**Folding camera quadcopter**

**Who needs it**
- First-time pilots from 14 up, who fly in a large room or a garden and film with their phone.
- The brand sells only online. Its returns come from crushed parcels, snapped propellers and batteries forced in the wrong way round.

**Flight**
- All-up mass: 145 g.
- 13 minutes of hover on one 3.7 V lithium polymer cell, at no more than 20 W.
- Forward 720p camera, live on the phone at 20 m. Control at 70 m from our 2.4 GHz handset.
- Lights show which way the craft faces.

**Size**
- Ready to fly, over the turning propellers: 330 × 330 × 65 mm at most.
- Folded, propellers on: a carton tray of 200 × 170 × 65 mm.

**Handling**
- Folds and unfolds by hand; stays open in flight and folded in the parcel.
- Survives a 15 N downward knock on any rotor.
- The battery comes out without tools, charges outside the craft by USB, and cannot connect reversed.
- The customer can change a propeller with a small screwdriver.
- Flown dry at 0 to 40 °C, but stored damp.

**Must fit**
- Our clip-on propeller guards, one per rotor. Each grips a band 23 mm wide and 3.6 mm high, with a 4 mm lug at its middle, and a 3.2 mm wide ear whose top lies 9.2 mm below the band.

**Volume, cost and maker**
- 60,000 a year. Retail price 59 dollars; 17 dollars at the factory gate, packed.
- The maker is a toy moulder with hand assembly. Its moulds take one side slide at most, and shells wider than 100 mm do not fill reliably below 1.2 mm of wall.

## Design

**What 13 minutes on one cell asks**

The maker's wall limit sets the mass early. With body shells of 1.2 to 1.4 mm, my budget comes to about 162 g, not 145 g. I size the drive for the heavier craft, so each rotor hovers at 162 / 4 = 40 g. I want about 59 g at full throttle, which gives 236 g in all, or 1.46 times the weight.

The ideal power of a hovering rotor falls as its diameter grows. At 135 mm, hover takes about 4.7 mN·m at 5,300 rpm: 0.0047 × 555 rad/s = 2.6 W at the shaft, or 10.4 W for four. A 75 mm propeller of equal efficiency would need 135 / 75 times as much, 18.8 W at the shafts. With the motors' losses that breaks the 20 W limit, so the rotors are large and slow.

**Small motors need a gear**

Brushless motors with their controllers do not suit a 17 dollar craft. I take coreless brushed motors, 8 × 20 mm, rated 2 A and 14,500 rpm per volt. That speed constant gives 0.66 mN·m an ampere. Driving the propeller directly would take 4.7 / 0.66 = 7 A in hover.

A 12-tooth pinion on a 71-tooth wheel gives 5.92:1. Full throttle needs 6.9 mN·m at 6,450 rpm, so the motor gives 6.9 / 5.92 = 1.17 mN·m at 38,200 rpm. At 2 A it makes 1.32 mN·m, and the difference covers friction. At module 0.3 the centres lie 12.45 mm apart, so motor and rotor share one narrow pod.

**Four rotors into a 170 mm tray**

Fixed arms fail at once: the open craft is 295 × 280 mm. Arms hinged on the body's flank, 33 mm from the centre line, would be 53 mm long. Two on one side would need 2 × (53 + 17) = 140 mm between pivots that stand 95 mm apart. Their pods would have to stack, and 21 mm more height makes 76 mm against the 65 mm allowed.

So the body has fixed shoulders, and only the outer 37 mm folds. Two folded arms need 2 × (37 + 17.1) = 108.2 mm between pivots 110.3 mm apart. All four arms lie at one height.

Blades of 160 mm need rotors some 165 mm apart, and at 325 mm would still fit the open limit. Folded, and parked so that left and right tips do not meet, they would reach at least 2 × (18 + 66 + 3) = 174 mm fore and aft, over the tray's 170 mm. Blades of 135 mm, parked at 54° to the cross axis, fold into about 175 × 153 mm.

**A pivot that both shells carry**

Each arm turns on a hollow 6.4 mm post of the lower shell. The post's top sits in a collar of the upper shell, and one screw through it clamps both shells. A separate steel pin would add a part and a pressing step four times over.

A 15 N knock at the rotor makes 15 × 37 = 555 N·mm at the pivot. If the post took it all at its foot, with a section modulus of 22.6 mm³, it would see 25 MPa. ABS yields near 40 MPa. The collar relieves it further.

**Staying open without a catch to release**

A rotor's drag turns its arm toward the folded position, with up to 6.9 mN·m. A leaf moulded into the lower shell, 10.5 mm long, drops its wedge nose into a notch of the arm's hub. It stays bent by 0.35 mm there, and its 55° ramp presses the arm on its stop. A second notch holds the arm folded.

I estimate 0.14 N·m of hold, some twenty times the drag, and 4 to 6 N at the pod to fold or unfold. If the plastic runs dry and rough, unfolding could take 11 N.

**Rotors that must stay free when damp**

The 1.46 mm stainless shaft runs in two flanged brass bushes. Ball bearings would cost more and gain little at 0.6 N of lift. The bushes are solid brass, so the tower between them is filled with grease.

The bushes sit in a nylon carrier, which swells. End play is 0.5 mm: damp and heat may take 0.17 mm and part tolerances 0.3 mm, which leaves 0.03 mm. Long damp storage can swell nylon 6 by some 2%, though: 0.37 mm over the 18.6 mm tower. Wheel and drive hub are pressed on until the shaft meets the floors of their bores, so shaft length sets the play without a gauge.

The polypropylene propeller sits on a tapered square, and one screw holds it down.

**A battery that refuses the wrong way**

The 1,200 mAh cell lies in a welded ABS case that slides in from the tail; the case's end is the grip. A step in one corner of the tunnel stops an upturned case 3 mm short of the contact blades. The blades are 3.8 and 2.6 mm wide, which keys the charging lead too. A barb on a tongue of the case's floor catches in the belly, and a thumb lifts it.

**Boards, lights and leads**

The flight board, 34 × 80 mm, lies above the battery tunnel. It holds each motor to 2.5 A and stops all four if one stays there for half a second. The battery connector is rated 15 A, against about 8.6 A at steady full throttle.

The video board sits under the nose with the lens. Its film aerial is stuck behind the plastic grille, clear of both boards; the control radio has its own wire aerial.

Two headlamps face forward, and a lamp shines down from each arm: white on the front arms, red on the rear. Four alike would not tell a pilot below which way the craft faces. At 10 mA from 3.7 V, a white lamp has 0.7 V to lose and takes 68 ohms; a red one has 1.7 V to lose and takes 180 ohms. The red lamps have tinted bodies, so a finished rear arm is told from a front one through its lens. Four leads per arm run inside the beam, rise through its root, pass round the pivot and end in a slack loop with two plugs. The plugs pass through the root already fitted, so nobody solders inside an arm.

**What the moulds ask**

At 60,000 a year the plastic pieces are injection moulded. The lower shell spends its one slide on the battery tunnel, the camera housing on the lens bore, and the arm on the undercut between guard lug and ear. The arm windows and nose opening of the upper shell lean 3°, so the core forms them without a slide. Left and right arms are mirror images, as are the propellers.

The pinion is nylon and the wheel acetal, an unlike pair for sliding teeth. Shafts are cut from wire and ground; bushes are turned.

**Closing it, and opening it again**

Each arm is built complete. Carrier and motor go in from below, then wheel and shaft, then the cover. The camera is screwed under the lower shell, and the arms drop on their posts. Flight board and nose follow, and the leads are plugged into the board. The upper shell closes with ten screws from below. Propellers and battery go on last. For service, the same ten screws open the body with its wiring in view.

**Checked against the brief**

- Mass: missed, about 162 g against 145 g. It is the price of shells that fill. Question to the buyer before release: will 162 g do, since drive, hover time and power are already reckoned for it? If not, a smaller body that sheds 17 g has to be worked out; it is not drawn yet.
- 13 minutes: to be tested. 1.2 Ah / 5.1 A = 14 minutes to empty, so little is left over. If it falls short, mass must come off or the cell must grow.
- 20 W in hover, one 3.7 V cell: 3.7 × 5.1 = 18.9 W as an estimate, to be tested.
- Open size: met, 295 × 280 × 55 mm against 330 × 330 × 65 mm.
- Folded size: met, about 175 × 153 × 55 mm with the blades parked, against 200 × 170 × 65 mm.
- 15 N knock: to be tested. I expect breakage from about 24 N, or 13 N if the load lasts. The notch at the post's foot is still to be reckoned; if it governs, the foot needs a radius in place of its 0.3 mm bevel, and the arm's bore needs room for it.
- Folding by hand and holding: to be tested, with dry friction and creep of the bent leaf as the risks. The cures would be a gentler ramp against friction, and against creep a longer leaf, thickened only enough to keep its stiffness.
- Camera: met, a 720p module. Video at 20 m and control at 70 m: to be tested.
- Direction lights: to be tested. Two headlamps mark the front; from below, white lamps mark the front arms and red ones the rear.
- Battery without tools and not reversible: met. It charges outside the craft through a USB lead in the box, whose charger gives 0.5 A up to 4.2 V: 1.2 Ah / 0.5 A = 2.4 hours, and about 3 with the slow end of the charge.
- Propeller change: met, one screw.
- 0 to 40 °C and damp storage: missed on paper for damp storage. At the worst sizes 0.37 + 0.3 = 0.67 mm exceeds the 0.5 mm end play, so the shaft must be longer or the carrier of a plastic that swells less. The rest is to be tested.
- Guards: met, with a band of 23 × 3.6 mm, a 4 mm lug, and a 3.2 mm ear 9.2 mm below the band.
- Mould limits: met for the slides, one at most, and for the skin of the wide shells, 1.2 mm. The pivot posts thin to 1.0 mm at the top, and their collars are 1.1 mm thick; the moulder has to confirm that they fill, or they must be thickened.
- 60,000 a year: served by moulding.
- Parcel crush and snapped propellers: not worked out; tray and blades need a load sum and a drop test.
- Cost: not costed. Parts, moulding, assembly and packing must be added up against 17 dollars before release. Brushed motors, plain bushes, moulded pivots and moulded detents serve it.

design.py (build123d, millimetres) builds the pieces and their assembly, and ends with product, the parts list, where each made piece names the folder of its shop programs. Its other words: bodies: what moves as one, the first standing still; joins: how the copies of a body hold; joints: a tree, each at 0 in the pose drawn; stops: copies that meet at the end of a range; couples: gears, screws, belts and cables; followers: pushed along until they touch; cables: drawn only; order: each copy with the way it comes from, and how far; show: about six seconds of the product at work; limbs: a latch, tab or flap that bends as part of its piece; yearly: how many are made in a year; spec: the ratings, loads, sizes and flows of such a product; drives: what moves each axis; balances: it walks, flies, swims or balances. Part 1 of 3:

FILE: design.py
from functools import cache
from math import acos, atan2, cos, degrees, hypot, pi, radians, sin, tan

from build123d import *

# ---- Axes
ROTOR_X, ROTOR_Y, HEIGHT = 80, 72.5, 55
ARM_ANGLE, ARM_LENGTH, PROP_ANGLE = 28, 37, 61
FOLD, FOLD_NOTCH = {-1: 120.5, 1: 123.3}, 131  # a front and a rear arm swing until the pod lies on the flank
PIVOT_X = ROTOR_X - ARM_LENGTH * cos(radians(ARM_ANGLE))
PIVOT_Y = ROTOR_Y - ARM_LENGTH * sin(radians(ARM_ANGLE))
CORNERS = {"front right": (1, -1), "rear left": (-1, 1), "front left": (-1, -1), "rear right": (1, 1)}

# ---- Mouldings and screws
WALL, PLATE, SKIN = 1.0, 1.1, 1.2
DRAFT, PLAY, SLIT, PEG_D = 1.0, 0.15, 1.0, 2.0
SHUT, COVE, ROOT = 3, 0.6, 0.3  # the lean of an opening's edge where the mould's halves shut on each other; the radii between walls, and at the roots of ribs and bosses
SCREW_D, PILOT, CLEAR, HEAD_BORE, BOSS_D = 1.7, 1.35, 1.9, 3.7, 4.0
SMALL_SCREW_D, SMALL_PILOT, SMALL_CLEAR, SMALL_BORE, SMALL_BOSS_D = 1.4, 1.1, 1.6, 3.1, 3.4

# ---- Upper shell; outlines are the right half, as (x, y, corner radius)
SEAM, EAVES, RIDGE = 14.4, 30, 38
NOSE_Y, SEAT_BACK, TAIL_Y = -65, -57.6, 63
HULL = [(17, NOSE_Y, 8), (30.6, SEAT_BACK, 2), (31.8, -34, 30), (32.8, -3, 6), (28.8, 5, 2), (31.3, 24, 20), (29, 48, 20), (26.5, TAIL_Y, 5)]
HULL_TOP = [(16, -63, 8), (27.5, -55, 2), (28, -33, 30), (26, -6, 6), (25, 3, 2), (23.5, 22, 20), (22.3, 46, 20), (19.5, 62, 5)]
CROWN_X = (0, 17.5, 25.5, 34)
CROWN = [(-67, 27.2, 27.1, 26.8, 25.6), (-57, 30.9, 30.6, 29.9, 27.4), (-44, 34.0, 33.4, 32.0, 27.6), (-27, 36.3, 35.7, 33.6, 27.6),
         (-4, 37.2, 36.6, 34.4, 27.6), (20, 37.2, 36.7, 34.9, 29.0), (44, 36.3, 35.9, 34.5, 29.5), (66, 35.0, 34.7, 33.5, 29.5)]  # y, and the heights at CROWN_X
BROW_Z, BROW_RISE, BROW_SLOPE = 26.4, 11, 45  # the bevel over the grille and the lamp seats
DECK = [(18.2, -27.6, 4), (24.8, -6, 3), (24.4, 20, 30), (22.2, 45, 4), (13.6, 59.4, 3)]
GROOVE_W, GROOVE_DEPTH = 0.7, 0.55
BUTTON_Y, BUTTON_TOP, BUTTON_D, BUTTON_GAP, BUTTON_NECK, BUTTON_ROOT = 15.5, 37.3, 10.8, 0.5, 6, 9
LEAF_TOP, LEAF_ROOT, BUTTON_PEGS = 35.2, 30, [(-3, 33), (3, 33)]
PILLAR, PILLAR_D, KNEE = (28.6, 35.8), 3.6, 9  # a pillar and a knee stiffen the corner where a rear shoulder meets the flank
SHELL_SCREWS, SHELL_BOSS_Z = [(-24, -10), (24, -10)], 28

# ---- Shoulders, about the pivot: x along the open arm, y toward the side that it folds to
SHOULDER = [(-27, -11.2, 2), (1.4, -8.1, 5), (6.8, -3.6, 5)]
SHOULDER_TOP, SHOULDER_RISE = 27.6, 3
PAD, PAD_HEIGHT = [(-24, -6.2, 2), (2.8, -2.9, 2.8)], 0.9
WINDOW_ANGLE, WINDOW_SPARE, WINDOW_CHAMFER = 112, 5.2, 1.3
SILL, SILL_HEIGHT = [(-12.7, 8.3, 0), (-1.6, 7.15, 0), (-1.6, 8.25, 0), (-12.7, 9.4, 0)], 1.2  # the rim of the floor, under the window
STUD_AT, STUD_D = (-5.7, 6.9), 2.8  # the small boss behind that rim, under the folded arm
LINTEL = [(-19, 7.4, 0), (-5, 6, 0), (-5, 8.2, 0), (-19, 9.6, 0)]  # a rib over the inner corner of the arm's window
STOP_Y, STOP_REACH = 2.6, 6.6  # the face where the open arm's heel meets the lug at the foot of its post
POST_D, POST_SEAT, POST_TOP, COLLAR_D = 6.4, 21.5, 25.9, 8.4  # the post passes through the arm and ends in the upper shell's collar
SHELL_PLAY, SHELL_CLEAR = 0.35, 2.1  # on the diameter of collars and sockets, and the shell screws' holes (ISO 273 coarse): the shells' pivots stray by 0.26 over the diagonal
STAY_D, STAY_AT = 5.9, (-12.3, 12.6)  # a second screw closes each shoulder at its window, and holds the root of its detent
SPRING_T, SPRING_TIP_T, SPRING_LENGTH, SPRING_TOP, SPRING_FACE = 2.1, 1.3, 10.5, 22.4, 6.6
DETENT, PRELOAD, NOSE_R, HOLD_RAMP, RELEASE_RAMP = 1.1, 0.35, 0.5, 55, 20  # the leaf's whole travel, and what is left of it in a notch

# ---- Lower shell
FLOOR = SEAM - 1.4  # thicker than the skin: it carries the pivots
BAY_Z, BAY_FRONT, BAY_W, BAY_H, BAY_DRAFT = 11.6, -16, 31.2, 11.9, 0.6
KEY_W, KEY_LENGTH = 3, 7.3  # a step in one corner of the tunnel stops an upturned battery 3 mm short of the blades
BELLY_FRONT, REAR_FOOT = -22.5, (13, 48)
VENT_PITCH, VENT_ROWS = 4, (2, 20, 38)
FLOOR_WINDOWS, ROOF_WINDOWS = [(16, -53.5, -38), (10.5, -35.5, -25.5)], [(11.5, -6, 24), (11, 27, 58)]

# ---- Nose
SEAT_FRONT, SEAT_X, SEAT_TOP, SEAT_SLOPE = -62.5, 22, 23.6, 36
LAMP_X, LAMP_Z, REFLECTOR_D, REFLECTOR_DEPTH = 26.2, 19.8, 6.2, 2.4
GRILLE_TOP, RIBS, RIB_T, RIB_DEPTH, GRILLE_PEG_X, GRILLE_PEG_D = 25.6, 6, 1.05, 1.4, 12, 3

# ---- Camera
CHIN = [(26.3, -57, 1.5), (26.3, -23, 3)]
CHIN_BOTTOM, CHIN_LEAN, CHIN_FOOT = 1.6, 1.6, 4
LENS_Z, BEZEL_D, BEZEL_Y, LENS_D, LENS_LENGTH = 7.7, 15.2, -62.6, 8.2, 9
SENSOR_W, SENSOR_T, SENSOR_Y = 8.6, 2.2, -54.4  # the square back of the lens module
FINS, FIN_PITCH, FIN_FROM = 7, 2.0, 8.2
CHEEK_X, CHEEK_Y, CHEEK_T, CHEEK_BOTTOM = 27.2, -54, 1.4, 3.2
CHIN_SCREWS = [(x, y) for x in (-21.5, 21.5) for y in (-51, -27.5)]
VIDEO_SIZE, VIDEO_Y, VIDEO_Z, VIDEO_HOLES = (37, 25), -38.3, 6.6, [(-15, 9), (15, -9)]

# ---- Arm and pod, about the rotor axis: x outward
POD_BOTTOM, POD_TOP, POD_BACK, POD_R, POD_TIP = 9.4, 30.2, -19.4, 13.2, 15.5
POD = [(POD_BACK, -7.4, 2.5), (-4.5, -POD_R, 16), (8.2, -POD_R, 12), (POD_TIP, -4.6, 12)]
BEAM_W, BEAM_FLARE, BEAM_BOTTOM, BEAM_TOP, BEAM_CHAMFER, BEAM_BLEND = 10, 11.2, 16, 24.8, 1.3, 1.3
BEAM_WALL, HUB_D, HUB_TOP, WIRE_SLOT = 1.6, 11.4, 22.5, (4.4, 6.2, 5.0)
PLATFORM_D, PLATFORM_TOP, POD_RIBS, POD_RIB_PITCH = 9.4, 32.8, 11, 30
CAGE_D, CAGE_TOP, CAGE_SLOT, CAGE_SILL = 12.4, 39.8, 2.9, 32.6
BAND_Z, BAND_H, BAND_W, BAND_T = 21.8, 3.6, 23, 0.6
EAR_D, EAR_TOP = 3.2, 12.6
COVER_SCREW_X, TIP_SCREW_X, CARRIER_SCREW_X, CARRIER_Z, WING_T = -21.3, 12.9, 7, 23, 2
COVER_BOTTOM = POD_BOTTOM + WALL - PLATE
TIP_SEAT = COVER_BOTTOM + 1.25
LIGHT_X, LIGHT_Z, LIGHT_SIZE, LIGHT_CUP = -26.3, 21.4, (3.6, 3.6), 5.4  # the lamp stands on its head in the lens

# ---- Rotor drive
MODULE, PINION_TEETH, GEAR_TEETH, SHIFT = 0.3, 12, 71, 0.3
PINION_THINNING, GEAR_THINNING = 0.03, 0.07  # the backlash outlasts 0.13 off the centre distance
MOTOR_X = -MODULE * (PINION_TEETH + GEAR_TEETH) / 2
MOTOR_D, MOTOR_LENGTH, MOTOR_Z, MOTOR_SHAFT = 8.0, 20, 16.4, 1.0  # coreless motor, size 8020
PINION_Z, PINION_H, GEAR_Z, GEAR_H = 11.7, 3.5, 12.2, 2.5
SHAFT_D, SHAFT_Z, SHAFT_LENGTH, GRIP = 1.46, 12.2, 31, 0.06
BUSH_BORE, BUSH_D, BUSH_LENGTH, FLANGE_D, FLANGE_T = 1.5, 3.0, 3.0, 4.0, 0.5
TOWER_D, TOWER_BOTTOM, TOWER_TOP, END_PLAY = 5.2, 17, 35.6, 0.5  # damp and heat lengthen the nylon tower by 0.17, and the sizes stray by 0.3 at most
DRIVER_D, DRIVER_STEP, DRIVER_TOP = 3.6, 38, 49.6
SQUARE, SQUARE_R, SQUARE_PLAY = 3.8, 0.7, 0.03

# ---- Propeller; a blade's rows are radius, leading edge (y, z), trailing edge (y, z), thickness
PROP_BOTTOM, PROP_POST_D, PROP_CAP_D, PROP_CAP_H, PROP_BORE, PROP_SEAT = 38.6, 6.4, 10, 2.4, 5.2, 51
BLADE = [(3.2, 3.0, 53.9, -3.0, 53.0, 1.2), (7, 5.6, 54.1, -6.6, 50.2, 1.3), (13, 7.6, 54.1, -11, 46.6, 1.3), (19, 8.6, 54, -13.9, 43.6, 1.3),
         (25, 8.7, 53.9, -13.7, 44, 1.2), (33, 7.9, 53.6, -12.2, 46, 1.2), (43, 6.9, 53.4, -10.3, 48.2, 1.1), (53, 5.9, 53.1, -8.6, 50, 1.0),
         (61, 5.1, 52.9, -7.2, 51.2, 1.0), (65.5, 4.0, 52.7, -5.8, 51.7, 0.9), (67.5, 1.6, 52.5, -2.8, 52, 0.9)]
BLADE_EDGE, CAMBER = 0.7, 0.04

# ---- Battery: its grip is the tail
CELL_SIZE, CELL_Y = (28, 52, 9), 19  # pouch cell, size 902852
CASE_WALL, CASE_COVE, CASE_PLAY, NOSE_PLAY = 0.9, 0.5, 0.25, 0.1
GRIP_W, GRIP_END, GRIP_TOP = 27.6, 78, 35.3
LATCH_W, LATCH_T, LATCH_ROOT, LATCH_END, LATCH_STROKE = 14, 1.35, 47.2, 71, 3.2
CATCH_W, CATCH_Y, CATCH, CATCH_PLAY = 8, 60.2, 1.0, 0.4
BLADE_PITCH, HEADER_W, SOCKET_SIZE = 6, 13, (12, 6, 6)
SOCKET_FLANGE_T, SOCKET_PLAY, SOCKET_LEAD = 1, 0.1, 0.2  # the socket's flange lies between the case's front wall and a rib of each half
BLADE_T, BLADE_WIDTHS, BLADE_LEAD = 0.6, (3.8, 2.6), 0.6  # plus and minus: the wide blade does not enter the narrow slot, on the charging lead either

# ---- Flight board
BOARD_W, BOARD_FRONT, BOARD_BACK, BOARD_Z, BOARD_T, BOARD_HOLE = 34, -38, 42, 23.6, 0.8, 2.0
BOARD_TOP = BOARD_Z + BOARD_T
BOARD_SCREWS = [(x, y) for x in (-13.5, 13.5) for y in (-34.5, 38.5)]
BOARD_RESTS = [(-13.5, 4), (13.5, 4)]
ARM_SOCKET_X, ARM_SOCKET_Y, ARM_SOCKET_PITCH, FRONT_SOCKET_X, FRONT_SOCKET_Y = 13.2, {-1: -25.5, 1: 28}, 6, 4.5, -34.4
HEADER_Y = BAY_FRONT - 2.6
SWITCH_H, STEM_H, SWITCH_TRAVEL, SWITCH_GAP = 1.5, 1.0, 0.25, 0.35  # the gap outlasts the shells' tolerances, and the leaf bends 0.6 mm
BAROMETER, AERIAL = (-10.5, 15.5), (14.5, 17.5)
FOAM_W, FOAM_T, FOAM_R, FOAM_WINDOW = 10, 2, 1, 4
HEADER_HOLE, AERIAL_HOLE = 1.8, 0.8
VIDEO_SOCKET, RIBBON_SOCKET_Y, VIDEO_HOLE = (FRONT_SOCKET_X, 7.5), -6, 1.6
COAX_SOCKET, VIDEO_AERIAL, VIDEO_AERIAL_Z = (-6, 7.6), (31, 0.3, 7), 20.5  # the Wi-Fi aerial is stuck behind the grille, clear of both boards


# ---- Shapes that the mouldings share
def lean(height, draft=DRAFT):
    return abs(height) * tan(radians(draft))


def about_y(half):
    """A whole outline from its right half."""
    return [*half, *((-x, y, r) for x, y, r in reversed(half))]


def about_x(half):
    """A whole outline from its -y half."""
    return [*half, *((x, -y, r) for x, y, r in reversed(half))]


def oblong(x0, x1, y0, y1, r=0):
    return [(x0, y0, r), (x1, y0, r), (x1, y1, r), (x0, y1, r)]


def outline(corners, z, inset=0, tilt=(0, 0)):
    """The wire through counter-clockwise corners (x, y, radius), set in by inset, at height z, tilted about x and y."""
    ends, edges = [], []
    for k, (x, y, r) in enumerate(corners):
        here = Vector(x, y)
        a, b = (here - Vector(*corners[k - 1][:2])).normalized(), (Vector(*corners[(k + 1) % len(corners)][:2]) - here).normalized()
        turn, inward = atan2(a.cross(b).Z, a.dot(b)), Vector(-a.Y - b.Y, a.X + b.X).normalized()
        here, side = here + inward * (inset / cos(turn / 2)), 1 if turn > 0 else -1
        r = max(r - side * inset, 0.2) if r else 0
        run = r * tan(abs(turn) / 2)
        ends.append((here - a * run, here + inward * (side * r * (1 / cos(turn / 2) - 1)), here + b * run, r))
    for k, (start, middle, end, r) in enumerate(ends):
        edges.append(Edge.make_line(ends[k - 1][2], start))
        if r:
            edges.append(Edge.make_three_point_arc(start, middle, end))
    return Wire(edges).moved(Location((0, 0, z), (*tilt, 0)))


def stack(corners, *levels):
    """A solid through one outline at several levels (z, inset[, tilt]): drafted walls and their chamfers."""
    return Solid.make_loft([outline(corners, *level) for level in levels], ruled=True)


def drafted(corners, z0, z1, inset=0, draft=DRAFT):
    """A prism that narrows from z0 toward z1."""
    return stack(corners, (z0, inset), (z1, inset + lean(z1 - z0, draft)))


def turned(profile, at=(0, 0)):
    """A solid of revolution about z from (radius, z) points."""
    face = Face(Wire.make_polygon([(r, 0, z) for r, z in profile]))
    return Solid.revolve(face, 360, Axis.Z).moved(Location((*at, 0)))


def peg(d, z0, z1, at=(0, 0), draft=DRAFT):
    """A boss or a core pin, d across at z0, that narrows toward z1."""
    return turned([(0, z0), (d / 2, z0), (d / 2 - lean(z1 - z0, draft), z1), (0, z1)], at)


def pilot(z0, z1, at=(0, 0), d=PILOT, draft=0.6):
    """The hole for a thread-forming screw, or without draft for a pressed shaft, with its lead-in at z0."""
    way, taper = 1 if z1 > z0 else -1, lean(z1 - z0, draft) / 2
    return turned([(0, z0), (d / 2 + 0.25, z0), (d / 2 + taper, z0 + way * 0.25), (d / 2 - taper, z1), (0, z1)], at)


def screw_well(z0, z1, at=(0, 0), bore=HEAD_BORE, clear=CLEAR):
    """The counterbore from z0 down to a screw head's seat at z1, and the clearance hole beyond."""
    way = 1 if z1 > z0 else -1
    return turned([(0, z0), (bore / 2 + lean(z1 - z0, 0.6), z0), (bore / 2, z1), (clear / 2, z1), (clear / 2, z1 + way * 2), (0, z1 + way * 2)], at)


def roots(part, z):
    """The edges in which the last feature meets the face at height z."""
    return part.edges(Select.NEW).filter_by(Plane.XY).filter_by_position(Axis.Z, z - 0.01, z + 0.01)


def both_sides(shape):
    return [shape, shape.mirror(Plane.YZ)]


def four_corners(shape):
    """Copies at all four pivots of a shape that is drawn for the front right one."""
    return [*both_sides(shape), *both_sides(shape.mirror(Plane.XZ))]


PIVOT_PLACE = Location((PIVOT_X, -PIVOT_Y, 0))
SHOULDER_PLACE = PIVOT_PLACE * Rot(Z=-ARM_ANGLE)
STAYS = [(sx * (PIVOT_X + STAY_AT[0]), sy * (PIVOT_Y - STAY_AT[1])) for sx, sy in CORNERS.values()]


# ---- Upper shell
@cache
def crown(depth=0):
    """All that lies deeper than depth under the curved top."""
    sections = []
    for y, *heights in CROWN:
        half = [(x, y, z - depth * k) for x, z, k in zip(CROWN_X, heights, (1, 1, 1.08, 1.3))]
        top = [*((-x, y, z) for x, y, z in half[:0:-1]), *half]
        sections.append(Wire([Edge.make_spline(top, parameters=[p[0] for p in top]), *Wire.make_polygon([top[-1], (top[-1][0], y, 0), (top[0][0], y, 0), top[0]], close=False).edges()]))
    return Solid.make_loft(sections)


def brow(wall=0):
    """All that lies deeper than wall under the bevel of the nose."""
    (x0, y0, r), (x1, y1, _) = HULL[:2]
    plan, run = about_y([(x0, y0 - NOSE_Y, r), (3 * x1 - 2 * x0, 3 * (y1 - y0), 0), (3 * x1 - 2 * x0, 160, 0)]), tan(radians(BROW_SLOPE))
    tilted = Location((0, NOSE_Y, BROW_Z - wall * hypot(1, run)), (BROW_RISE, 0, 0))
    levels = [outline(plan, 0, -3).moved(Location((0, NOSE_Y, 0))), *(outline(plan, inset * run, inset).moved(tilted) for inset in (-1, 7))]
    return Solid.make_loft(levels, ruled=True)


def flanks(wall=0):
    plan, slant = about_y(HULL), wall * 1.2
    levels = [outline(plan, SEAM - wall, wall - lean(wall)), outline(plan, EAVES - wall / 2, wall + lean(EAVES - SEAM)), outline(about_y(HULL_TOP), RIDGE - wall / 2, slant)]
    return Solid.make_loft(levels, ruled=True)


@cache
def hull(wall=0):
    """The body's skin, or all that lies deeper than wall under it."""
    return (flanks(wall) & crown(wall) & brow(wall)).solid()


def canopy_room(wall, roof):
    """The room under the canopy, rounded where its roof meets its flanks."""
    room = (flanks(wall) & crown(roof)).solid()
    ceiling = room.faces().filter_by_position(Axis.Z, EAVES, RIDGE).sort_by(SortBy.AREA)[-1]
    return room.fillet(COVE, ceiling.edges())


@cache
def shoulder(wall=0):
    slope, side = (0, SHOULDER_RISE), wall + lean(BEAM_TOP - SEAM)
    levels = [(SEAM - wall, wall - lean(wall)), (SHOULDER_TOP - 1.9 - wall / 4, side + 0.05, slope), (SHOULDER_TOP - 0.6 - wall * 0.7, side + 0.6, slope), (SHOULDER_TOP - wall, side + 1.7 - wall * 0.3, slope)]
    return stack(about_x(SHOULDER), *levels).moved(SHOULDER_PLACE)


def arm_window():
    """The opening that an arm sweeps."""
    half, reach = BEAM_W / 2 + PLAY, 13
    along, top, levels = Vector(1, 0).rotate(Axis.Z, WINDOW_ANGLE), BEAM_TOP + 0.25, []
    for z, spare in ((FLOOR, WINDOW_SPARE), (top - WINDOW_CHAMFER, WINDOW_SPARE), (top, WINDOW_SPARE - WINDOW_CHAMFER)):
        across = along.rotate(Axis.Z, 90) * (half + spare)
        near, far = across + along * 2, across + along * (reach - 3)
        levels.append(outline([(0, -half, 0), (reach, -half, 0), (reach, reach + 1, 0), (-reach, reach + 1, 0), (far.X, far.Y, 0), (near.X, near.Y, 0)], z, -lean(top - z, SHUT)))
    return Solid.make_loft(levels, ruled=True).moved(SHOULDER_PLACE)


def nose_opening():
    """The room of the grille, and of the two lamp seats with their sloping tops. It runs right through the wall, whose square ends stand behind the seats."""
    grille = drafted(oblong(-SEAT_X - 0.1, SEAT_X + 0.1, NOSE_Y - 30, SEAT_BACK + 0.6), GRILLE_TOP + 0.1, FLOOR, draft=-SHUT)
    back, front = SEAT_BACK + 0.1, SEAT_FRONT - 2
    top, half = seat_height(back) + 0.1, HULL[1][0] - 0.6
    side = [(front - 1, FLOOR), (back + 4, FLOOR), (back + 3, top), (back, top), (front, seat_height(front) + 0.1)]
    seats = Solid.extrude(Face(Wire.make_polygon([(-2 * half, y, z) for y, z in side])), (4 * half, 0, 0))
    return [grille, (seats & drafted(oblong(-half, half, NOSE_Y - 5, back + 5), top + 1, FLOOR - 1, draft=-SHUT)).solid()]


def seat_height(y):
    return SEAT_TOP + (y - SEAT_FRONT) * tan(radians(SEAT_SLOPE))


def bay_half(y):
    """Half the width and half the height of the battery tunnel at y."""
    return BAY_W / 2 + lean(y - BAY_FRONT, BAY_DRAFT), BAY_H / 2 + lean(y - BAY_FRONT, BAY_DRAFT)


BAY_ROOF, BAY_KEEL = (BAY_Z + way * (bay_half(TAIL_Y)[1] + SKIN + 0.1) for way in (1, -1))


def bay_opening():
    half = bay_half(TAIL_Y)[0] + SKIN + 0.25
    return drafted(oblong(-half, half, TAIL_Y - 4, TAIL_Y + 4), BAY_ROOF + PLAY, FLOOR, draft=-5)


def deck_band(inside, outside):
    return stack(about_y(DECK), (EAVES - 1, -outside), (RIDGE, -outside)) - stack(about_y(DECK), (EAVES - 2, inside), (RIDGE + 1, inside))


def keyhole(gap, z):
    """The outline of the power button, gap wider all round but at the end of its neck."""
    with BuildSketch(Location((0, BUTTON_Y, z))) as key:
        Circle(BUTTON_D / 2 + gap)
        Rectangle(BUTTON_NECK + 2 * gap, BUTTON_ROOT + gap / 10, align=(Align.CENTER, Align.MIN))
    return key.sketch.face()


def knee():
    (x, y), top = PILLAR, SHOULDER_TOP + 1
    side = Face(Wire.make_polygon([(0, y, top - KNEE), (0, y + KNEE, top), (0, y + KNEE, RIDGE), (0, y, RIDGE)]))
    return drafted(oblong(x - SKIN, x + PILLAR_D, y, y + KNEE - 0.5), RIDGE, SEAM, draft=0.6) & Solid.extrude(side, (2 * x, 0, 0))


def make_upper_shell():
    slope, ceiling = (0, SHOULDER_RISE), SHOULDER_TOP - SKIN / 2
    pad = stack(about_x(PAD), (SHOULDER_TOP - 0.3, 0, slope), (SHOULDER_TOP + PAD_HEIGHT - 0.3, 0.1, slope), (SHOULDER_TOP + PAD_HEIGHT, 0.5, slope))
    mouth, bore = BEAM_TOP + 0.1, (POST_D + SHELL_PLAY) / 2 - lean(BEAM_TOP - BEAM_BOTTOM, 0.6)
    collar = turned([(bore + PLATE + 0.05, ceiling - 0.1), (bore + PLATE, mouth), (bore + 0.3, mouth), (bore, mouth + 0.3), (bore - 0.02, ceiling - 0.1)])
    with BuildPart() as shell:
        add([hull(), *four_corners(shoulder())])
        add(four_corners(pad.moved(SHOULDER_PLACE)))
        add([canopy_room(SKIN, SKIN) & brow(SKIN), *four_corners(shoulder(SKIN))], mode=Mode.SUBTRACT)
        add(four_corners(drafted(LINTEL, SHOULDER_TOP + 1, BEAM_TOP - 0.5).moved(SHOULDER_PLACE) & shoulder(SKIN / 3)))
        add([*four_corners(arm_window()), *nose_opening(), bay_opening()], mode=Mode.SUBTRACT)
        add(both_sides((peg(PILLAR_D, RIDGE, SEAM + 1, PILLAR, 0.6) + knee()) & hull(SKIN / 3)))
        # the deck's seam line, with a bead behind it
        add((deck_band(1.4, 3.4) & hull(SKIN * 0.7)) - canopy_room(SKIN - 0.05, SKIN + GROOVE_DEPTH))
        add(deck_band(GROOVE_W / 2, GROOVE_W / 2) - crown(GROOVE_DEPTH), mode=Mode.SUBTRACT)
        # the power button's opening, and the two pegs that its leaf is cemented on
        extrude(keyhole(BUTTON_GAP, EAVES), amount=RIDGE - EAVES, mode=Mode.SUBTRACT)
        for at in BUTTON_PEGS:
            add([peg(PEG_D + 1.2, BUTTON_TOP - SKIN + 0.2, LEAF_TOP, at), peg(PEG_D, LEAF_TOP + 0.1, LEAF_TOP - 2, at, 0)])
        # pivot caps and screw bosses
        add(four_corners(collar.moved(SHOULDER_PLACE)) + four_corners(peg(BOSS_D - 0.2, ceiling, POST_SEAT).moved(SHOULDER_PLACE)))
        add([peg(BOSS_D, SHOULDER_TOP + 0.2, POST_SEAT, at) for at in STAYS])
        add([*four_corners(pilot(POST_SEAT, ceiling - 0.2).moved(SHOULDER_PLACE)), *(pilot(POST_SEAT, ceiling + 0.3, at) for at in STAYS)], mode=Mode.SUBTRACT)
        for at in SHELL_SCREWS:
            add(peg(BOSS_D + 0.3, RIDGE, SHELL_BOSS_Z, at) & crown(SKIN / 4))
            add(pilot(SHELL_BOSS_Z, SHELL_BOSS_Z + 5.3, at), mode=Mode.SUBTRACT)
    return shell.part


def make_power_button():
    under, (peg_x, peg_y) = BUTTON_TOP - SKIN, BUTTON_PEGS[1]
    with BuildPart() as button:
        extrude(keyhole(0, under), amount=BUTTON_TOP - under)
        with BuildSketch(Location((0, BUTTON_Y, BUTTON_TOP))):
            Circle(3.9)
            Circle(3.2, mode=Mode.SUBTRACT)
            Rectangle(3.4, 4, align=(Align.CENTER, Align.MAX), mode=Mode.SUBTRACT)
            Rectangle(0.7, 4, align=(Align.CENTER, Align.MAX))
        extrude(amount=-0.25, mode=Mode.SUBTRACT)
        # plunger, leaf and foot
        add(peg(2.4, under + 0.1, BOARD_TOP + SWITCH_H + STEM_H + SWITCH_GAP, (0, BUTTON_Y)))
        step, half = BUTTON_Y + BUTTON_ROOT, BUTTON_NECK / 3
        add(drafted(oblong(-half, half, step - 1.1, step), LEAF_TOP - 0.5, under + 0.1, draft=0))
        with BuildSketch(Plane.XY.offset(LEAF_TOP)):
            with Locations((0, step - 1.1)):
                Rectangle(2 * half, peg_y - step, align=(Align.CENTER, Align.MIN))
            with Locations((0, peg_y)):
                SlotCenterToCenter(2 * peg_x, 4.5)
            with Locations(*BUTTON_PEGS):
                Circle((PEG_D + PLAY) / 2, mode=Mode.SUBTRACT)
        extrude(amount=-RIB_T)
    return button.part


# ---- Lower shell
def tunnel(end=TAIL_Y + 1):
    """The battery's room, which a slide forms."""
    ends = [outline(oblong(-w, w, BAY_Z - h, BAY_Z + h, 0.8), -y).rotate(Axis.X, 90) for y in (BAY_FRONT, end) for w, h in [bay_half(y)]]
    key = drafted(oblong(BAY_W / 2 - KEY_W, BAY_W, 0, 2 * BAY_Z), -BAY_FRONT + 0.5, -BAY_FRONT - KEY_LENGTH, draft=BAY_DRAFT)
    return Solid.make_loft(ends, ruled=True) - along_y(key)


def rounded_tunnel():
    """The tunnel with its blind end rounded, except where the header's pocket opens into it."""
    room, half = tunnel().solid(), HEADER_W / 2 + 2 * PLAY
    square = room & drafted(oblong(-half, half, BAY_FRONT - 1, BAY_FRONT + 1), BAY_KEEL, BAY_ROOF, draft=0)
    return room.fillet(COVE, room.edges().filter_by_position(Axis.Y, BAY_FRONT - 1, BAY_FRONT + KEY_LENGTH + 1)) + square


def roof_openings():
    """The pocket that backs the battery header both ways, the notch for its blades, and two windows in the tunnel's roof."""
    half, blades, top = HEADER_W / 2 + PLAY, BLADE_PITCH / 2 + 0.8, BAY_ROOF + 1
    pocket = drafted(oblong(-half, half, BELLY_FRONT + SKIN + 0.2, BAY_FRONT + 0.05), BAY_Z - BAY_H / 2 + 0.1, top, draft=-0.6)
    notch = drafted(oblong(-blades, blades, BAY_FRONT - 1, BAY_FRONT + 5), BAY_Z, top, draft=-DRAFT)
    return [pocket, notch, *(drafted(oblong(-x, x, y0, y1, 3), BAY_Z + BAY_H / 2 - 0.5, top, draft=-DRAFT) for x, y0, y1 in ROOF_WINDOWS)]


def belly_openings():
    """Vents, and the window that the battery's latch catches in."""
    top = BAY_Z - BAY_H / 2 + 0.5
    vents = [drafted(oblong(x - 0.9, x + 0.9, y - 7, y + 7, 0.8), BAY_KEEL - 1, top) for x in range(-2 * VENT_PITCH, 3 * VENT_PITCH, VENT_PITCH) for y in VENT_ROWS]
    return [*vents, drafted(oblong(-CATCH_W / 2 - 0.6, CATCH_W / 2 + 0.6, CATCH_Y - 4.5, CATCH_Y + CATCH_PLAY), BAY_KEEL - 1, top, draft=0)]


# The detent is drawn about its pivot: its nose lies on -x, its root toward +y
SPRING_BACK, SPRING_END = SPRING_FACE + SPRING_T, -2
NOSE_APEX = HUB_D / 2 - DETENT - 0.2  # the nose's rounding and draft take up the 0.2


def wedge(apex, y, radius, far):
    """Three corners of the nose or of a notch: the gentle ramp, its apex, and the steep ramp out to the radius far."""
    return [(-apex + (SPRING_END - y) * tan(radians(RELEASE_RAMP)), SPRING_END, 0), (-apex, y, radius), (-far, y + (far - apex) / tan(radians(HOLD_RAMP)), 0)]


def spring_slot():
    """The opening in the floor that frees the leaf."""
    back, tip, end = SPRING_BACK + SLIT, NOSE_APEX + 0.2 - SLIT, SPRING_END - SLIT
    return [(0.7 - back, end, 1), (-tip - 0.6, end, 1), (-tip, 0, 3), (-tip - 0.7, 2.5, 3), (-tip - 0.7, SPRING_LENGTH, 0), (-back, SPRING_LENGTH, 0)]


def detent_spring():
    """A tapered leaf on a block. It is drawn as moulded, PRELOAD deep in the hub: its steep ramp presses the open arm on its stop, its gentle one the folded arm."""
    neck = SPRING_FACE - 0.5
    plan = [*wedge(NOSE_APEX, 0, NOSE_R, neck), (-SPRING_FACE, SPRING_LENGTH + 0.3, 0), (-SPRING_BACK, SPRING_LENGTH + 0.3, 0), (-neck - SPRING_TIP_T, 1, 0), (-neck - 0.6, SPRING_END, 0)]
    lead_in = turned([(0, SPRING_TOP - 1.3), (NOSE_APEX, SPRING_TOP - 1.3), (HUB_D / 2 - 0.2, SPRING_TOP + 0.1), (0, SPRING_TOP + 0.1)])
    block = oblong(STAY_AT[0] + STAY_D / 2 - 0.7, -SPRING_FACE + 0.15, SPRING_LENGTH + 0.05, SPRING_LENGTH + 2.8)
    return [drafted(plan, FLOOR, SPRING_TOP, draft=0.6) - lead_in, drafted(block, SEAM - 0.5, POST_SEAT - 0.1, draft=0.6)]


def detent_notch():
    """Its steep ramp lies where the nose's does once the leaf is bent by PRELOAD; it runs on past the nose's tip."""
    deeper, swing = 0.3, PRELOAD * (SPRING_FACE + SPRING_T / 2 - NOSE_APEX) / SPRING_LENGTH
    apex, y, far = NOSE_APEX + PRELOAD - deeper, -swing - deeper / tan(radians(HOLD_RAMP)), HUB_D / 2 + 0.5
    _, bottom, steep = wedge(apex, y, 0.3, far)
    return drafted([(-far, y - (far - apex) / tan(radians(RELEASE_RAMP)), 0), bottom, steep], BEAM_BOTTOM, HUB_TOP, draft=-0.6)


def make_lower_shell():
    edge = (SEAM, 0), (FLOOR, 0.12)
    wide = [bay_half(y)[0] + SKIN + 0.17 for y in (BAY_FRONT, TAIL_Y)]
    front, step = BAY_FRONT - SKIN - 0.15, wide[0] - KEY_W
    belly = about_y([(HEADER_W / 2 + SKIN + 0.4, BELLY_FRONT, 1), (HEADER_W / 2 + SKIN + 0.4, front, 0.8), (wide[0], front, 1), (wide[1], TAIL_Y, 0)])
    belly[2:3] = [(step, front, 1), (step, front + KEY_LENGTH, 0.8), (bay_half(front + KEY_LENGTH)[0] + SKIN + 0.17, front + KEY_LENGTH, 1)]
    foot, top, socket = BEAM_BOTTOM - 0.05, POST_D / 2 - lean(POST_TOP - BEAM_BOTTOM, 0.6), (BOSS_D - 0.2 + SHELL_PLAY) / 2
    post = turned([(0, SEAM - 0.5), (COLLAR_D / 2, SEAM - 0.5), (COLLAR_D / 2 - 0.05, foot), (POST_D / 2 + 0.3, foot), (POST_D / 2, foot + 0.3), (top, POST_TOP - 0.25), (top - 0.25, POST_TOP),
                   (socket + 0.25, POST_TOP), (socket, POST_TOP - 0.25), (socket - lean(POST_TOP - POST_SEAT), POST_SEAT), (0, POST_SEAT)])
    lug = drafted([(0, -3, 0), (4.4, -4.6, 0), (STOP_REACH, -2, 0), (STOP_REACH, STOP_Y - 0.02, 0), (0, STOP_Y - 0.02, 0)], SEAM - 0.5, BEAM_BOTTOM - 0.1, draft=0.6)
    sill = drafted(SILL, SEAM - 0.5, SEAM + SILL_HEIGHT) + peg(STUD_D, SEAM - 0.5, SEAM + SILL_HEIGHT, STUD_AT) - peg(SMALL_PILOT, BEAM_BOTTOM, SEAM + 0.2, STUD_AT)
    lip = [(HULL[2][0] - 2.4, -30, 0), (HULL[2][0] - 1.25, -30, 0), (HULL[3][0] - 1.5, -7, 0), (HULL[3][0] - 2.65, -7, 0)]
    with BuildPart() as shell:
        add([stack(about_y(HULL), *edge), *four_corners(stack(about_x(SHOULDER), *edge).moved(SHOULDER_PLACE))])
        add(stack(oblong(-HULL[1][0], HULL[1][0], SEAT_FRONT, SEAT_BACK + 2, 1), *edge))
        add(stack(belly, (BAY_KEEL, 0.7), (BAY_KEEL + 0.6, 0.17), (FLOOR + 0.5, 0), (BAY_ROOF - 0.6, 0.1), (BAY_ROOF, 0.6)))
        fillet((roots(shell, FLOOR) + roots(shell, SEAM)).filter_by_position(Axis.Y, BELLY_FRONT - 1, TAIL_Y - 1), COVE)
        add([rounded_tunnel(), *roof_openings(), *belly_openings()], mode=Mode.SUBTRACT)
        add(both_sides(drafted(oblong(REAR_FOOT[0] - 1, REAR_FOOT[0] + 1, REAR_FOOT[1] - 6, REAR_FOOT[1] + 6, 0.9), BAY_KEEL + 0.3, 0, draft=3)))
        fillet(roots(shell, BAY_KEEL), COVE)
        # the shell's screw bosses and lips, the posts of the flight board, the bosses of the camera housing, and the ribs behind the nose frame
        add([*(peg(STAY_D, SEAM - 0.5, POST_SEAT, at, 0.6) for at in STAYS), *(peg(POST_D, SEAM - 0.5, SHELL_BOSS_Z, at) for at in SHELL_SCREWS),
             *(peg(BOSS_D if (x, y) in BOARD_SCREWS else 2.4, SEAM - 0.5 if y < BAY_FRONT else BAY_Z + bay_half(y)[1] + WALL / 2, BOARD_Z, (x, y)) for x, y in BOARD_SCREWS + BOARD_RESTS),
             *(peg(BOSS_D, SEAM - 0.5, FLOOR + 5.6, at) for at in CHIN_SCREWS)])
        fillet(roots(shell, SEAM) + roots(shell, BAY_ROOF), ROOT)
        add([*both_sides(drafted(lip, SEAM - 0.5, SEAM + 1.5)), *both_sides(drafted(oblong(17, 18.2, SEAT_BACK + 0.05, SEAT_BACK + 4), SEAM - 0.5, SEAM + 4))])
        # pivots, with their stops and detents
        add([copy for part in (post, lug, sill.solid()) for copy in four_corners(part.moved(SHOULDER_PLACE))])
        add(four_corners(drafted(spring_slot(), FLOOR - 1, BEAM_BOTTOM + 1, draft=0).moved(PIVOT_PLACE)), mode=Mode.SUBTRACT)
        add([copy for part in detent_spring() for copy in four_corners(part.moved(PIVOT_PLACE))])
        add([*four_corners(screw_well(FLOOR - 1, POST_SEAT - 1.2, clear=SHELL_CLEAR).moved(SHOULDER_PLACE)), *(screw_well(FLOOR - 1, POST_SEAT - 1.2, at, clear=SHELL_CLEAR) for at in STAYS)], mode=Mode.SUBTRACT)
        add([screw_well(FLOOR - 1, SHELL_BOSS_Z - 1.2, at, clear=SHELL_CLEAR) for at in SHELL_SCREWS], mode=Mode.SUBTRACT)
        add([*(pilot(BOARD_Z, BOARD_Z - 4.7, at) for at in BOARD_SCREWS), *(pilot(FLOOR, FLOOR + 4.6, at) for at in CHIN_SCREWS)], mode=Mode.SUBTRACT)
        # the way of the camera's leads
        add([drafted(oblong(-x, x, y0, y1, 2), FLOOR - 1, SEAM + 1, draft=0) for x, y0, y1 in FLOOR_WINDOWS], mode=Mode.SUBTRACT)
    return shell.part


# ---- Nose; these pieces are drawn along y
def along_y(shape):
    """Stands a shape that is drawn with its x and y across the nose, and its z pointing forward."""
    return shape.rotate(Axis.X, 90)


def lamp_pocket():
    """The hollow behind a lamp seat; the lamp's flange lies on its floor."""
    corners = oblong(SEAT_X + WALL + 0.2, HULL[1][0] - WALL - 0.1, SEAM + WALL + 0.1, SEAT_TOP - 0.4, 1)
    return along_y(drafted(corners, -SEAT_BACK - 1, -SEAT_FRONT - REFLECTOR_DEPTH - WALL))


def make_nose_frame():
    back, front, outer = -SEAT_BACK, -SEAT_FRONT, HULL[1][0]
    seat = Solid.make_loft([outline(oblong(SEAT_X, outer, SEAM, seat_height(SEAT_BACK), 0.6), back), outline(oblong(SEAT_X + 0.1, outer - 0.1, SEAM + 0.1, SEAT_TOP, 0.6), front)], ruled=True)
    reflector = turned([(0, back), (1.55, back), (1.55, front - REFLECTOR_DEPTH), (REFLECTOR_D / 2, front), (0, front)], (LAMP_X, LAMP_Z))
    with BuildPart() as frame:
        add(both_sides(along_y(seat)))
        add(along_y(drafted(oblong(-SEAT_X - 0.5, SEAT_X + 0.5, SEAM + 0.05, GRILLE_TOP - 1), back, back + PLATE)))
        add([*both_sides(lamp_pocket()), *both_sides(along_y(reflector))], mode=Mode.SUBTRACT)
        add(both_sides(along_y(peg(GRILLE_PEG_D + PLAY + 2 * PLATE, back + PLATE / 2, back + GRILLE_PEG_D + 0.3, (GRILLE_PEG_X, LAMP_Z)))))  # sockets of the grille's pegs
        add(both_sides(along_y(peg(GRILLE_PEG_D + PLAY, back - 1, front, (GRILLE_PEG_X, LAMP_Z), 0))), mode=Mode.SUBTRACT)
    return frame.part


def grille_plan(depth):
    """The grille in plan, depth behind its face."""
    side = SEAT_X - 0.05
    return about_y([(HULL[0][0] - depth / 4, NOSE_Y + 0.3 + depth, 8), (side - lean(4 - depth), SEAT_FRONT + 0.2 + depth, 0), (side, SEAT_BACK - PLATE, 0)])


def grille_pocket():
    return along_y(drafted(oblong(-SEAT_X + 2.5, SEAT_X - 2.5, SEAM + 1.3, GRILLE_TOP - 1.2, 1), -SEAT_BACK, -SEAT_FRONT - 1))


def make_grille():
    bottom = SEAM + 0.1
    pitch = (GRILLE_TOP - bottom - RIB_T) / (RIBS - 1)
    block = along_y(drafted(oblong(-SEAT_X - 1, SEAT_X + 1, bottom - 0.05, GRILLE_TOP + 0.05), -SEAT_BACK, -NOSE_Y + 1, draft=0.6))
    with BuildPart() as grille:
        add(drafted(grille_plan(0), SEAM - 1, GRILLE_TOP + 1, draft=0) & block)
        for k in range(RIBS - 1):
            z = bottom + RIB_T + k * pitch
            add(drafted(oblong(-SEAT_X - 1, SEAT_X + 1, NOSE_Y - 1, SEAT_FRONT + 2), z, z + pitch - RIB_T, draft=0) - drafted(about_y([(HULL[0][0] - 0.3, NOSE_Y + 0.3 + RIB_DEPTH, 8), (SEAT_X + 2, SEAT_FRONT + 1.2 + RIB_DEPTH, 0), (SEAT_X + 2, SEAT_BACK, 0)]), z - 1, z + 2, draft=0), mode=Mode.SUBTRACT)
        add(grille_pocket(), mode=Mode.SUBTRACT)
        add(both_sides(along_y(peg(GRILLE_PEG_D, -SEAT_FRONT - 0.5, -SEAT_BACK + 0.2, (GRILLE_PEG_X, LAMP_Z), 0))))
    return grille.part


# ---- Camera
def chin(wall=0):
    return stack(about_y(CHIN), (FLOOR + wall, wall - wall * CHIN_LEAN / 10), (CHIN_BOTTOM + 0.8 + wall * 0.6, wall + CHIN_LEAN), (CHIN_BOTTOM + wall, wall + CHIN_LEAN + 0.7))


def lens_bore():
    front = -BEZEL_Y
    return along_y(turned([(0, front - LENS_LENGTH - 0.5), (LENS_D / 2 + 0.05, front - LENS_LENGTH - 0.5), (LENS_D / 2 + 0.15, front - 0.4), (LENS_D / 2 + 0.6, front), (0, front)], (0, LENS_Z)))


def lens_pocket():
    """A square shoulder, two cheeks with a lead-in, and two rails on which the lens module's back lies level."""
    half, floor, end = SENSOR_W / 2 + 0.02, CHIN_BOTTOM + PLATE / 2, SENSOR_Y + SENSOR_T + 0.7
    shoulder = drafted(oblong(-half - PLATE, half + PLATE, CHIN[0][1], SENSOR_Y - 0.02), floor, FLOOR - 0.4, draft=0.6) & chin(PLATE / 2)
    cheek = drafted([(half, SENSOR_Y - 0.5, 0), (half + SKIN, SENSOR_Y - 0.5, 0), (half + SKIN, end, 0), (half + 0.5, end, 0), (half, end - 0.6, 0)], floor, LENS_Z + half - 1, draft=0.6)
    rail = [(SENSOR_Y - 0.5, floor), (end, floor), (end, LENS_Z - half - 0.4), (end - 0.6, LENS_Z - half), (SENSOR_Y - 0.5, LENS_Z - half)]
    return [shoulder, *both_sides(cheek), *both_sides(Solid.extrude(Face(Wire.make_polygon([(half - PLATE, y, z) for y, z in rail])), (PLATE + 0.3, 0, 0)))]


def make_camera_housing():
    front, (corner, wall_y, _), fins_end = -BEZEL_Y, CHIN[0], FIN_FROM + FINS * FIN_PITCH
    band = corner - CHIN_LEAN + 0.1
    bezel = turned([(0, -wall_y - 2), (BEZEL_D / 2, -wall_y - 2), (BEZEL_D / 2 - 0.1, front - 1.3), (BEZEL_D / 2 - 1.3, front), (0, front)], (0, LENS_Z))
    with BuildPart() as housing:
        add(chin())
        add(along_y(bezel) & drafted(oblong(-10, 10, BEZEL_Y - 1, wall_y + 5), 0, FLOOR - 0.1, draft=0))
        add(drafted(oblong(-band, band, wall_y + 0.05, wall_y + CHIN_LEAN + 0.6), FLOOR - 0.1, LENS_Z - 0.6, draft=0.6))
        for k in range(FINS):
            x = FIN_FROM + k * FIN_PITCH
            add(both_sides(drafted(oblong(x, x + SKIN, wall_y + 0.15, wall_y + CHIN_LEAN + 0.6), LENS_Z, CHIN_BOTTOM + 0.8, draft=0.6)))
        # a post at each end of the fins, over the foot, and a step behind it
        add(both_sides(drafted(oblong(fins_end, band - 0.15, wall_y + 0.15, wall_y + CHIN_LEAN + 1.2), LENS_Z, CHIN_BOTTOM + 0.7, draft=0.6)))
        add(both_sides(drafted(oblong(corner - CHIN_LEAN - 0.6, CHEEK_X, CHEEK_Y, CHEEK_Y + CHEEK_T), FLOOR - 0.05, CHEEK_BOTTOM, draft=0.6)))
        add(both_sides(drafted(oblong(corner - CHIN_LEAN - CHIN_FOOT, corner - CHIN_LEAN, wall_y + CHIN_LEAN, wall_y + CHIN_FOOT, 0.8), CHIN_BOTTOM + 0.9, 0, 0.05, 5)))
        add(chin(PLATE), mode=Mode.SUBTRACT)
        add(lens_pocket())
        add(lens_bore(), mode=Mode.SUBTRACT)
        for x, y in CHIN_SCREWS:
            add(peg(HEAD_BORE + 2.3, CHIN_BOTTOM + PLATE - 0.15, FLOOR, (x, y), 0.7))
            add(screw_well(-1, FLOOR - 1.1, (x, y)), mode=Mode.SUBTRACT)
        for x, y in VIDEO_HOLES:
            add(peg(SMALL_BOSS_D, CHIN_BOTTOM + WALL / 2, VIDEO_Z, (x, VIDEO_Y + y)))
            add(pilot(VIDEO_Z, CHIN_BOTTOM + WALL, (x, VIDEO_Y + y), SMALL_PILOT), mode=Mode.SUBTRACT)
        add([drafted(oblong(x - 0.8, x + 0.8, VIDEO_Y - 7, VIDEO_Y + 7, 0.7), 0, CHIN_BOTTOM + 2 * WALL, draft=0) for x in range(-2 * VENT_PITCH, 3 * VENT_PITCH, VENT_PITCH)], mode=Mode.SUBTRACT)
    return housing.part


# ---- Arm
def pod(wall=0):
    side = wall + lean(POD_TOP - POD_BOTTOM, 0.6)
    return stack(about_x(POD), (POD_BOTTOM - wall, wall), (POD_TOP - 0.9 - wall * 0.5, side), (POD_TOP - wall, side + 0.9 - wall * 0.4))


def beam(wall=0):
    root, flank = WIRE_SLOT[1] - ARM_LENGTH + wall, wall * BEAM_WALL / WALL
    side = flank + lean(BEAM_TOP - BEAM_BOTTOM)
    flare = [(POD_BACK - 4, -BEAM_W / 2, 0), (POD_BACK, -BEAM_FLARE / 2, 0), (POD_BACK + 4, -BEAM_FLARE / 2, 0)]
    levels = [outline(about_x([(root - inset + lean(z - BEAM_BOTTOM + wall), -BEAM_W / 2, 0), *flare]), z, inset) for z, inset in
              ((BEAM_BOTTOM - wall, flank), (BEAM_TOP - BEAM_CHAMFER - wall * 0.4, side), (BEAM_TOP - wall, side + BEAM_CHAMFER - wall * 0.9))]
    return Solid.make_loft(levels, ruled=True)


def beam_blend():
    """The ramp by which the beam's top rises into the pod."""
    ends = (POD_BACK - 4, BEAM_W, -0.05), (POD_BACK + 0.6, BEAM_FLARE, BEAM_BLEND)
    sections = []
    for x, width, rise in ends:
        foot, crest = width / 2 - BEAM_CHAMFER / 2 - 0.2, width / 2 - BEAM_CHAMFER - 0.3
        sections.append(Wire.make_polygon([(x, -foot, BEAM_TOP - WALL + 0.2), (x, foot, BEAM_TOP - WALL + 0.2), (x, crest, BEAM_TOP + rise), (x, -crest, BEAM_TOP + rise)]))
    return Solid.make_loft(sections, ruled=True)


def root_ramp():
    """Carries the beam's flanks down into the hub without a step, under the leads."""
    near, root, half = WIRE_SLOT[0] - ARM_LENGTH, WIRE_SLOT[1] - ARM_LENGTH + 0.3, BEAM_W / 2 - 0.2
    side = [(near - 1, HUB_TOP - 0.1), (root, HUB_TOP - 0.1), (root, BEAM_TOP - BEAM_CHAMFER)]
    return Solid.extrude(Face(Wire.make_polygon([(x, -half, z) for x, z in side])), (0, 2 * half, 0))


def cage(wall=0):
    r = CAGE_D / 2 - wall
    return turned([(0, POD_TOP - 2 * WALL), (r, POD_TOP - 2 * WALL), (r - 0.15, CAGE_TOP - 2.4), (r - 0.6, CAGE_TOP - 0.9 - wall * 0.5), (r - 1.8 + wall * 0.6, CAGE_TOP - wall), (0, CAGE_TOP - wall)], (MOTOR_X, 0))


def platform(wall=0):
    corners = about_x([(MOTOR_X, -PLATFORM_D / 2 + 1, 0), (PLATFORM_D / 2, -PLATFORM_D / 2, PLATFORM_D / 2 - 0.5)])
    return stack(corners, (POD_TOP - 2 * WALL, wall), (PLATFORM_TOP - wall, wall + 0.15))


def pod_rib(angle):
    """One of the ribs that fan out from the shaft to the pod's edge."""
    tip = POD_R - 1.5 + (POD_TIP - POD_R - 0.2) * max(cos(radians(angle)), 0) if abs(angle) < 135 else POD_TIP + 0.5  # the last pair runs past the cage
    ends = (PLATFORM_D / 2 - 1, 0.9, 0.6, PLATFORM_TOP - 0.2), (tip, 0.4, 0.35, POD_TOP + 0.05)
    sections = [Wire.make_polygon([(x, -foot, POD_TOP - 0.3), (x, foot, POD_TOP - 0.3), (x, crest, z), (x, -crest, z)]) for x, foot, crest, z in ends]
    return Solid.make_loft(sections, ruled=True).rotate(Axis.Z, angle)


def cage_slots():
    slot = drafted(oblong(3.3, CAGE_D / 2 + 0.4, -CAGE_SLOT / 2, CAGE_SLOT / 2, 0.8), CAGE_SILL + 0.4, CAGE_TOP + 1, draft=-SHUT)
    return [slot.moved(Location((MOTOR_X, 0, 0), 90 * k)) for k in range(4)]


def cover_notch():
    """Where the cover passes through the pod's wall, under the beam."""
    half = BEAM_FLARE / 2 + 0.02
    return drafted(oblong(POD_BACK - 60, POD_BACK + 3, -half, half), BEAM_BOTTOM, POD_BOTTOM - 1, draft=-SHUT)

def motor_ledges():
    """Four ledges under the cage's roof keep the motor in its sleeve."""
    ledge = drafted(oblong(MOTOR_D / 2 - 1.2, CAGE_D / 2, -PLATE / 2, PLATE / 2), CAGE_TOP, MOTOR_Z + MOTOR_LENGTH + 0.25)
    return [ledge.moved(Location((MOTOR_X, 0, 0), 45 + 90 * k)) & cage(WALL / 2) for k in range(4)]


def wire_way():
    """The leads' way out of the beam: a slot from below through its root, under a pit from above in the hub. Together they pass the plugs of motor and lamp straight up."""
    near, root, width = WIRE_SLOT
    slot = drafted(oblong(near - ARM_LENGTH, root + 1.5 - ARM_LENGTH, -width / 2, width / 2), BEAM_BOTTOM - 1, HUB_TOP - 0.5, draft=0.6)
    mouth = drafted(oblong(root + 0.35 - ARM_LENGTH, root + 1.5 - ARM_LENGTH, 0.2 - width / 2, width / 2 - 0.2), HUB_TOP - 1, BEAM_TOP - WALL - 0.1, draft=0.6)
    return [slot, mouth, drafted(oblong(near - 0.05 - ARM_LENGTH, root + 0.7 - ARM_LENGTH, -width / 2 - 0.05, width / 2 + 0.05), BEAM_TOP + 1, HUB_TOP - 0.5)]


def make_arm_a():
    """The arm that folds counter-clockwise: front right and rear left."""
    pivot, bore = (-ARM_LENGTH, 0), POST_D / 2 + 0.1
    band = stack(about_x(POD), (BAND_Z, -BAND_T + 0.2), (BAND_Z + BAND_H, -BAND_T + 0.2)) & drafted(oblong(0, 20, -BAND_W / 2, BAND_W / 2), BAND_Z - 1, BAND_Z + BAND_H + 1, draft=0)
    with BuildPart() as arm:
        add([pod(), beam(), beam_blend(), root_ramp(), cage(), platform()])
        add(drafted(oblong(-ARM_LENGTH, WIRE_SLOT[1] - ARM_LENGTH + 0.5, -BEAM_W / 2, BEAM_W / 2), BEAM_BOTTOM, HUB_TOP))
        add([peg(HUB_D, BEAM_BOTTOM, HUB_TOP, pivot, 0.6), peg(COLLAR_D + 0.2, HUB_TOP - 0.5, BEAM_TOP, pivot)])
        add([pod_rib((k - (POD_RIBS - 1) / 2) * POD_RIB_PITCH) for k in range(POD_RIBS)])
        # the band, lug and ear that a propeller guard clips to
        ear = about_x([(POD_TIP - 0.8, -EAR_D / 2 - 0.05, 0), (POD_TIP + EAR_D / 2, -EAR_D / 2, EAR_D / 2 - 0.1)])
        add([band, drafted(oblong(POD_TIP - 0.7, POD_TIP + 1.5, -2, 2), BAND_Z - 0.3, BAND_Z + BAND_H + 0.3, draft=0), drafted(ear, POD_BOTTOM, EAR_TOP)])
        add([pod(WALL), beam(WALL), cage(WALL), platform(WALL)], mode=Mode.SUBTRACT)
        add([*cage_slots(), cover_notch(), *wire_way()], mode=Mode.SUBTRACT)
        add(peg(TOWER_D + 0.1, POD_TOP, PLATFORM_TOP + 1, draft=0), mode=Mode.SUBTRACT)
        # the heel that stops it open, the pivot bore, and the notches that hold it open and folded
        heel = [(3.7, STOP_Y + 0.02, 0), (STOP_REACH, STOP_Y + 0.02, 0), (STOP_REACH - 1.2, BEAM_W / 2 - 0.2, 0), (2.6, BEAM_W / 2 - 0.2, 0), (2.6, 3.7, 0)]
        add(drafted(heel, BEAM_BOTTOM + 0.3, SEAM + PLAY, draft=0.6).moved(Location(pivot)))
        add(turned([(0, BEAM_BOTTOM), (bore + 0.3, BEAM_BOTTOM), (bore, BEAM_BOTTOM + 0.3), (bore - lean(BEAM_TOP - BEAM_BOTTOM, 0.6), BEAM_TOP), (0, BEAM_TOP)], pivot), mode=Mode.SUBTRACT)
        add([detent_notch().moved(Location(pivot, ARM_ANGLE - fold)) for fold in (0, FOLD_NOTCH)], mode=Mode.SUBTRACT)
        # the motor's ledges, the gussets that carry the beam's flanks into the pod, and the screw bosses
        gusset = drafted([(POD_BACK + WALL / 2, BEAM_FLARE / 2 - BEAM_WALL - 0.1, 0), (POD_BACK + 2, BEAM_FLARE / 2 - BEAM_WALL, 0), (POD_BACK + 3.2, 8.5, 0), (POD_BACK + WALL / 2, 8.5, 0)], POD_TOP - WALL / 2, BEAM_BOTTOM + 0.3, draft=0.6) & pod(WALL / 2)
        add([*motor_ledges(), gusset, gusset.mirror(Plane.XZ)])
        add([peg(SMALL_BOSS_D + 0.2, BEAM_TOP - WALL / 2, BEAM_BOTTOM + WALL, (COVER_SCREW_X, 0)), peg(BOSS_D, POD_TOP - WALL / 2, CARRIER_Z + WING_T, (CARRIER_SCREW_X, 0))])
        half = SMALL_BOSS_D / 2
        column = about_x([(TIP_SCREW_X - half, -half, half - 0.1), (POD_TIP, -half, 0)])
        add(drafted(column, POD_TOP - WALL / 2, TIP_SEAT + PLATE, draft=0.6) & pod(WALL / 2))
        add([pilot(BEAM_BOTTOM + WALL, BEAM_TOP - WALL - 1, (COVER_SCREW_X, 0), SMALL_PILOT), pilot(CARRIER_Z + WING_T, POD_TOP - WALL + 0.3, (CARRIER_SCREW_X, 0)),
             pilot(TIP_SEAT + PLATE, TIP_SEAT + 8, (TIP_SCREW_X, 0), SMALL_PILOT)], mode=Mode.SUBTRACT)
    return arm.part


def make_arm_b():
    with BuildPart() as arm:
        add(mirror(make_arm_a(), Plane.XZ, mode=Mode.PRIVATE))
    return arm.part


def light_window(spare=0):
    return oblong(LIGHT_X - LIGHT_SIZE[0] / 2 - spare, LIGHT_X + LIGHT_SIZE[0] / 2 + spare, -LIGHT_SIZE[1] / 2 - spare, LIGHT_SIZE[1] / 2 + spare, 0.6)


def tip_recess():
    """The recess for the head of the cover's outer screw, open to the pod's wall."""
    r = SMALL_BORE / 2 + 0.05
    return drafted(oblong(TIP_SCREW_X - r, POD_TIP + 3, -r, r, r - 0.1), POD_BOTTOM - 1, TIP_SEAT)


def riser_face(z):
    """The x of the cover's riser, on the side toward the body."""
    return POD_BACK - 0.1 + lean(BEAM_BOTTOM - z, SHUT)


def make_arm_cover():
    low, high, half = POD_BOTTOM + WALL, BEAM_BOTTOM + WALL, BEAM_W / 2 - BEAM_WALL - PLAY
    top, side = BEAM_BOTTOM - 0.05, BEAM_FLARE / 2 - 0.3
    riser = [(riser_face(COVER_BOTTOM), COVER_BOTTOM), (riser_face(COVER_BOTTOM) + PLATE, COVER_BOTTOM), (riser_face(top) + PLATE, top), (riser_face(top), top)]
    with BuildPart() as cover:
        add(drafted(about_x(POD), COVER_BOTTOM, low, WALL + PLAY))
        add(peg(SMALL_BORE + 2 * PLATE, low - 0.3, TIP_SEAT + PLATE, (TIP_SCREW_X, 0)) & drafted(about_x(POD), COVER_BOTTOM, GEAR_Z, WALL + PLAY))
        add(Solid.extrude(Face(Wire.make_polygon([(x, -8, z) for x, z in riser])), (0, 16, 0)) & drafted(oblong(-30, 0, -side, side), high, POD_BOTTOM - 1, draft=-SHUT))
        add(drafted(oblong(WIRE_SLOT[1] - ARM_LENGTH + WALL + PLAY, POD_BACK + WALL - 0.1, -half, half), BEAM_BOTTOM - 0.1, high))
        add(peg(SMALL_BORE + 2.2, BEAM_BOTTOM + 0.4, COVER_BOTTOM, (COVER_SCREW_X, 0), 0.6))
        add([screw_well(POD_BOTTOM - 1, BEAM_BOTTOM - 0.1, (COVER_SCREW_X, 0), SMALL_BORE, SMALL_CLEAR), tip_recess(), peg(SMALL_CLEAR, POD_BOTTOM, high, (TIP_SCREW_X, 0), 0)], mode=Mode.SUBTRACT)
        add(drafted(light_window(), BEAM_BOTTOM - 1, high + 1, draft=0), mode=Mode.SUBTRACT)
        with BuildSketch(Plane.XY.offset(COVER_BOTTOM)):
            with PolarLocations(7.5, 6, 30):
                SlotOverall(5, 1.6)
        extrude(amount=PLATE, mode=Mode.SUBTRACT)
    return cover.part


def make_lamp_lens():
    seat = BEAM_BOTTOM + WALL
    with BuildPart() as lens:
        add(drafted(light_window(-PLAY / 2), seat, BEAM_BOTTOM - 0.1, draft=0))
        add(drafted(oblong(LIGHT_X - LIGHT_CUP / 2, LIGHT_X + LIGHT_CUP / 2, -LIGHT_CUP / 2, LIGHT_CUP / 2, 2), seat, LIGHT_Z, draft=0.6))
        add(pilot(LIGHT_Z, seat + 0.1, (LIGHT_X, 0), 3.1), mode=Mode.SUBTRACT)
    return lens.part


# ---- Rotor drive
SLEEVE_TOP, SLEEVE_BOTTOM, MOTOR_RIBS, RIB_SPAN = CARRIER_Z + WING_T + 0.5, MOTOR_Z - 0.9, 6, 24
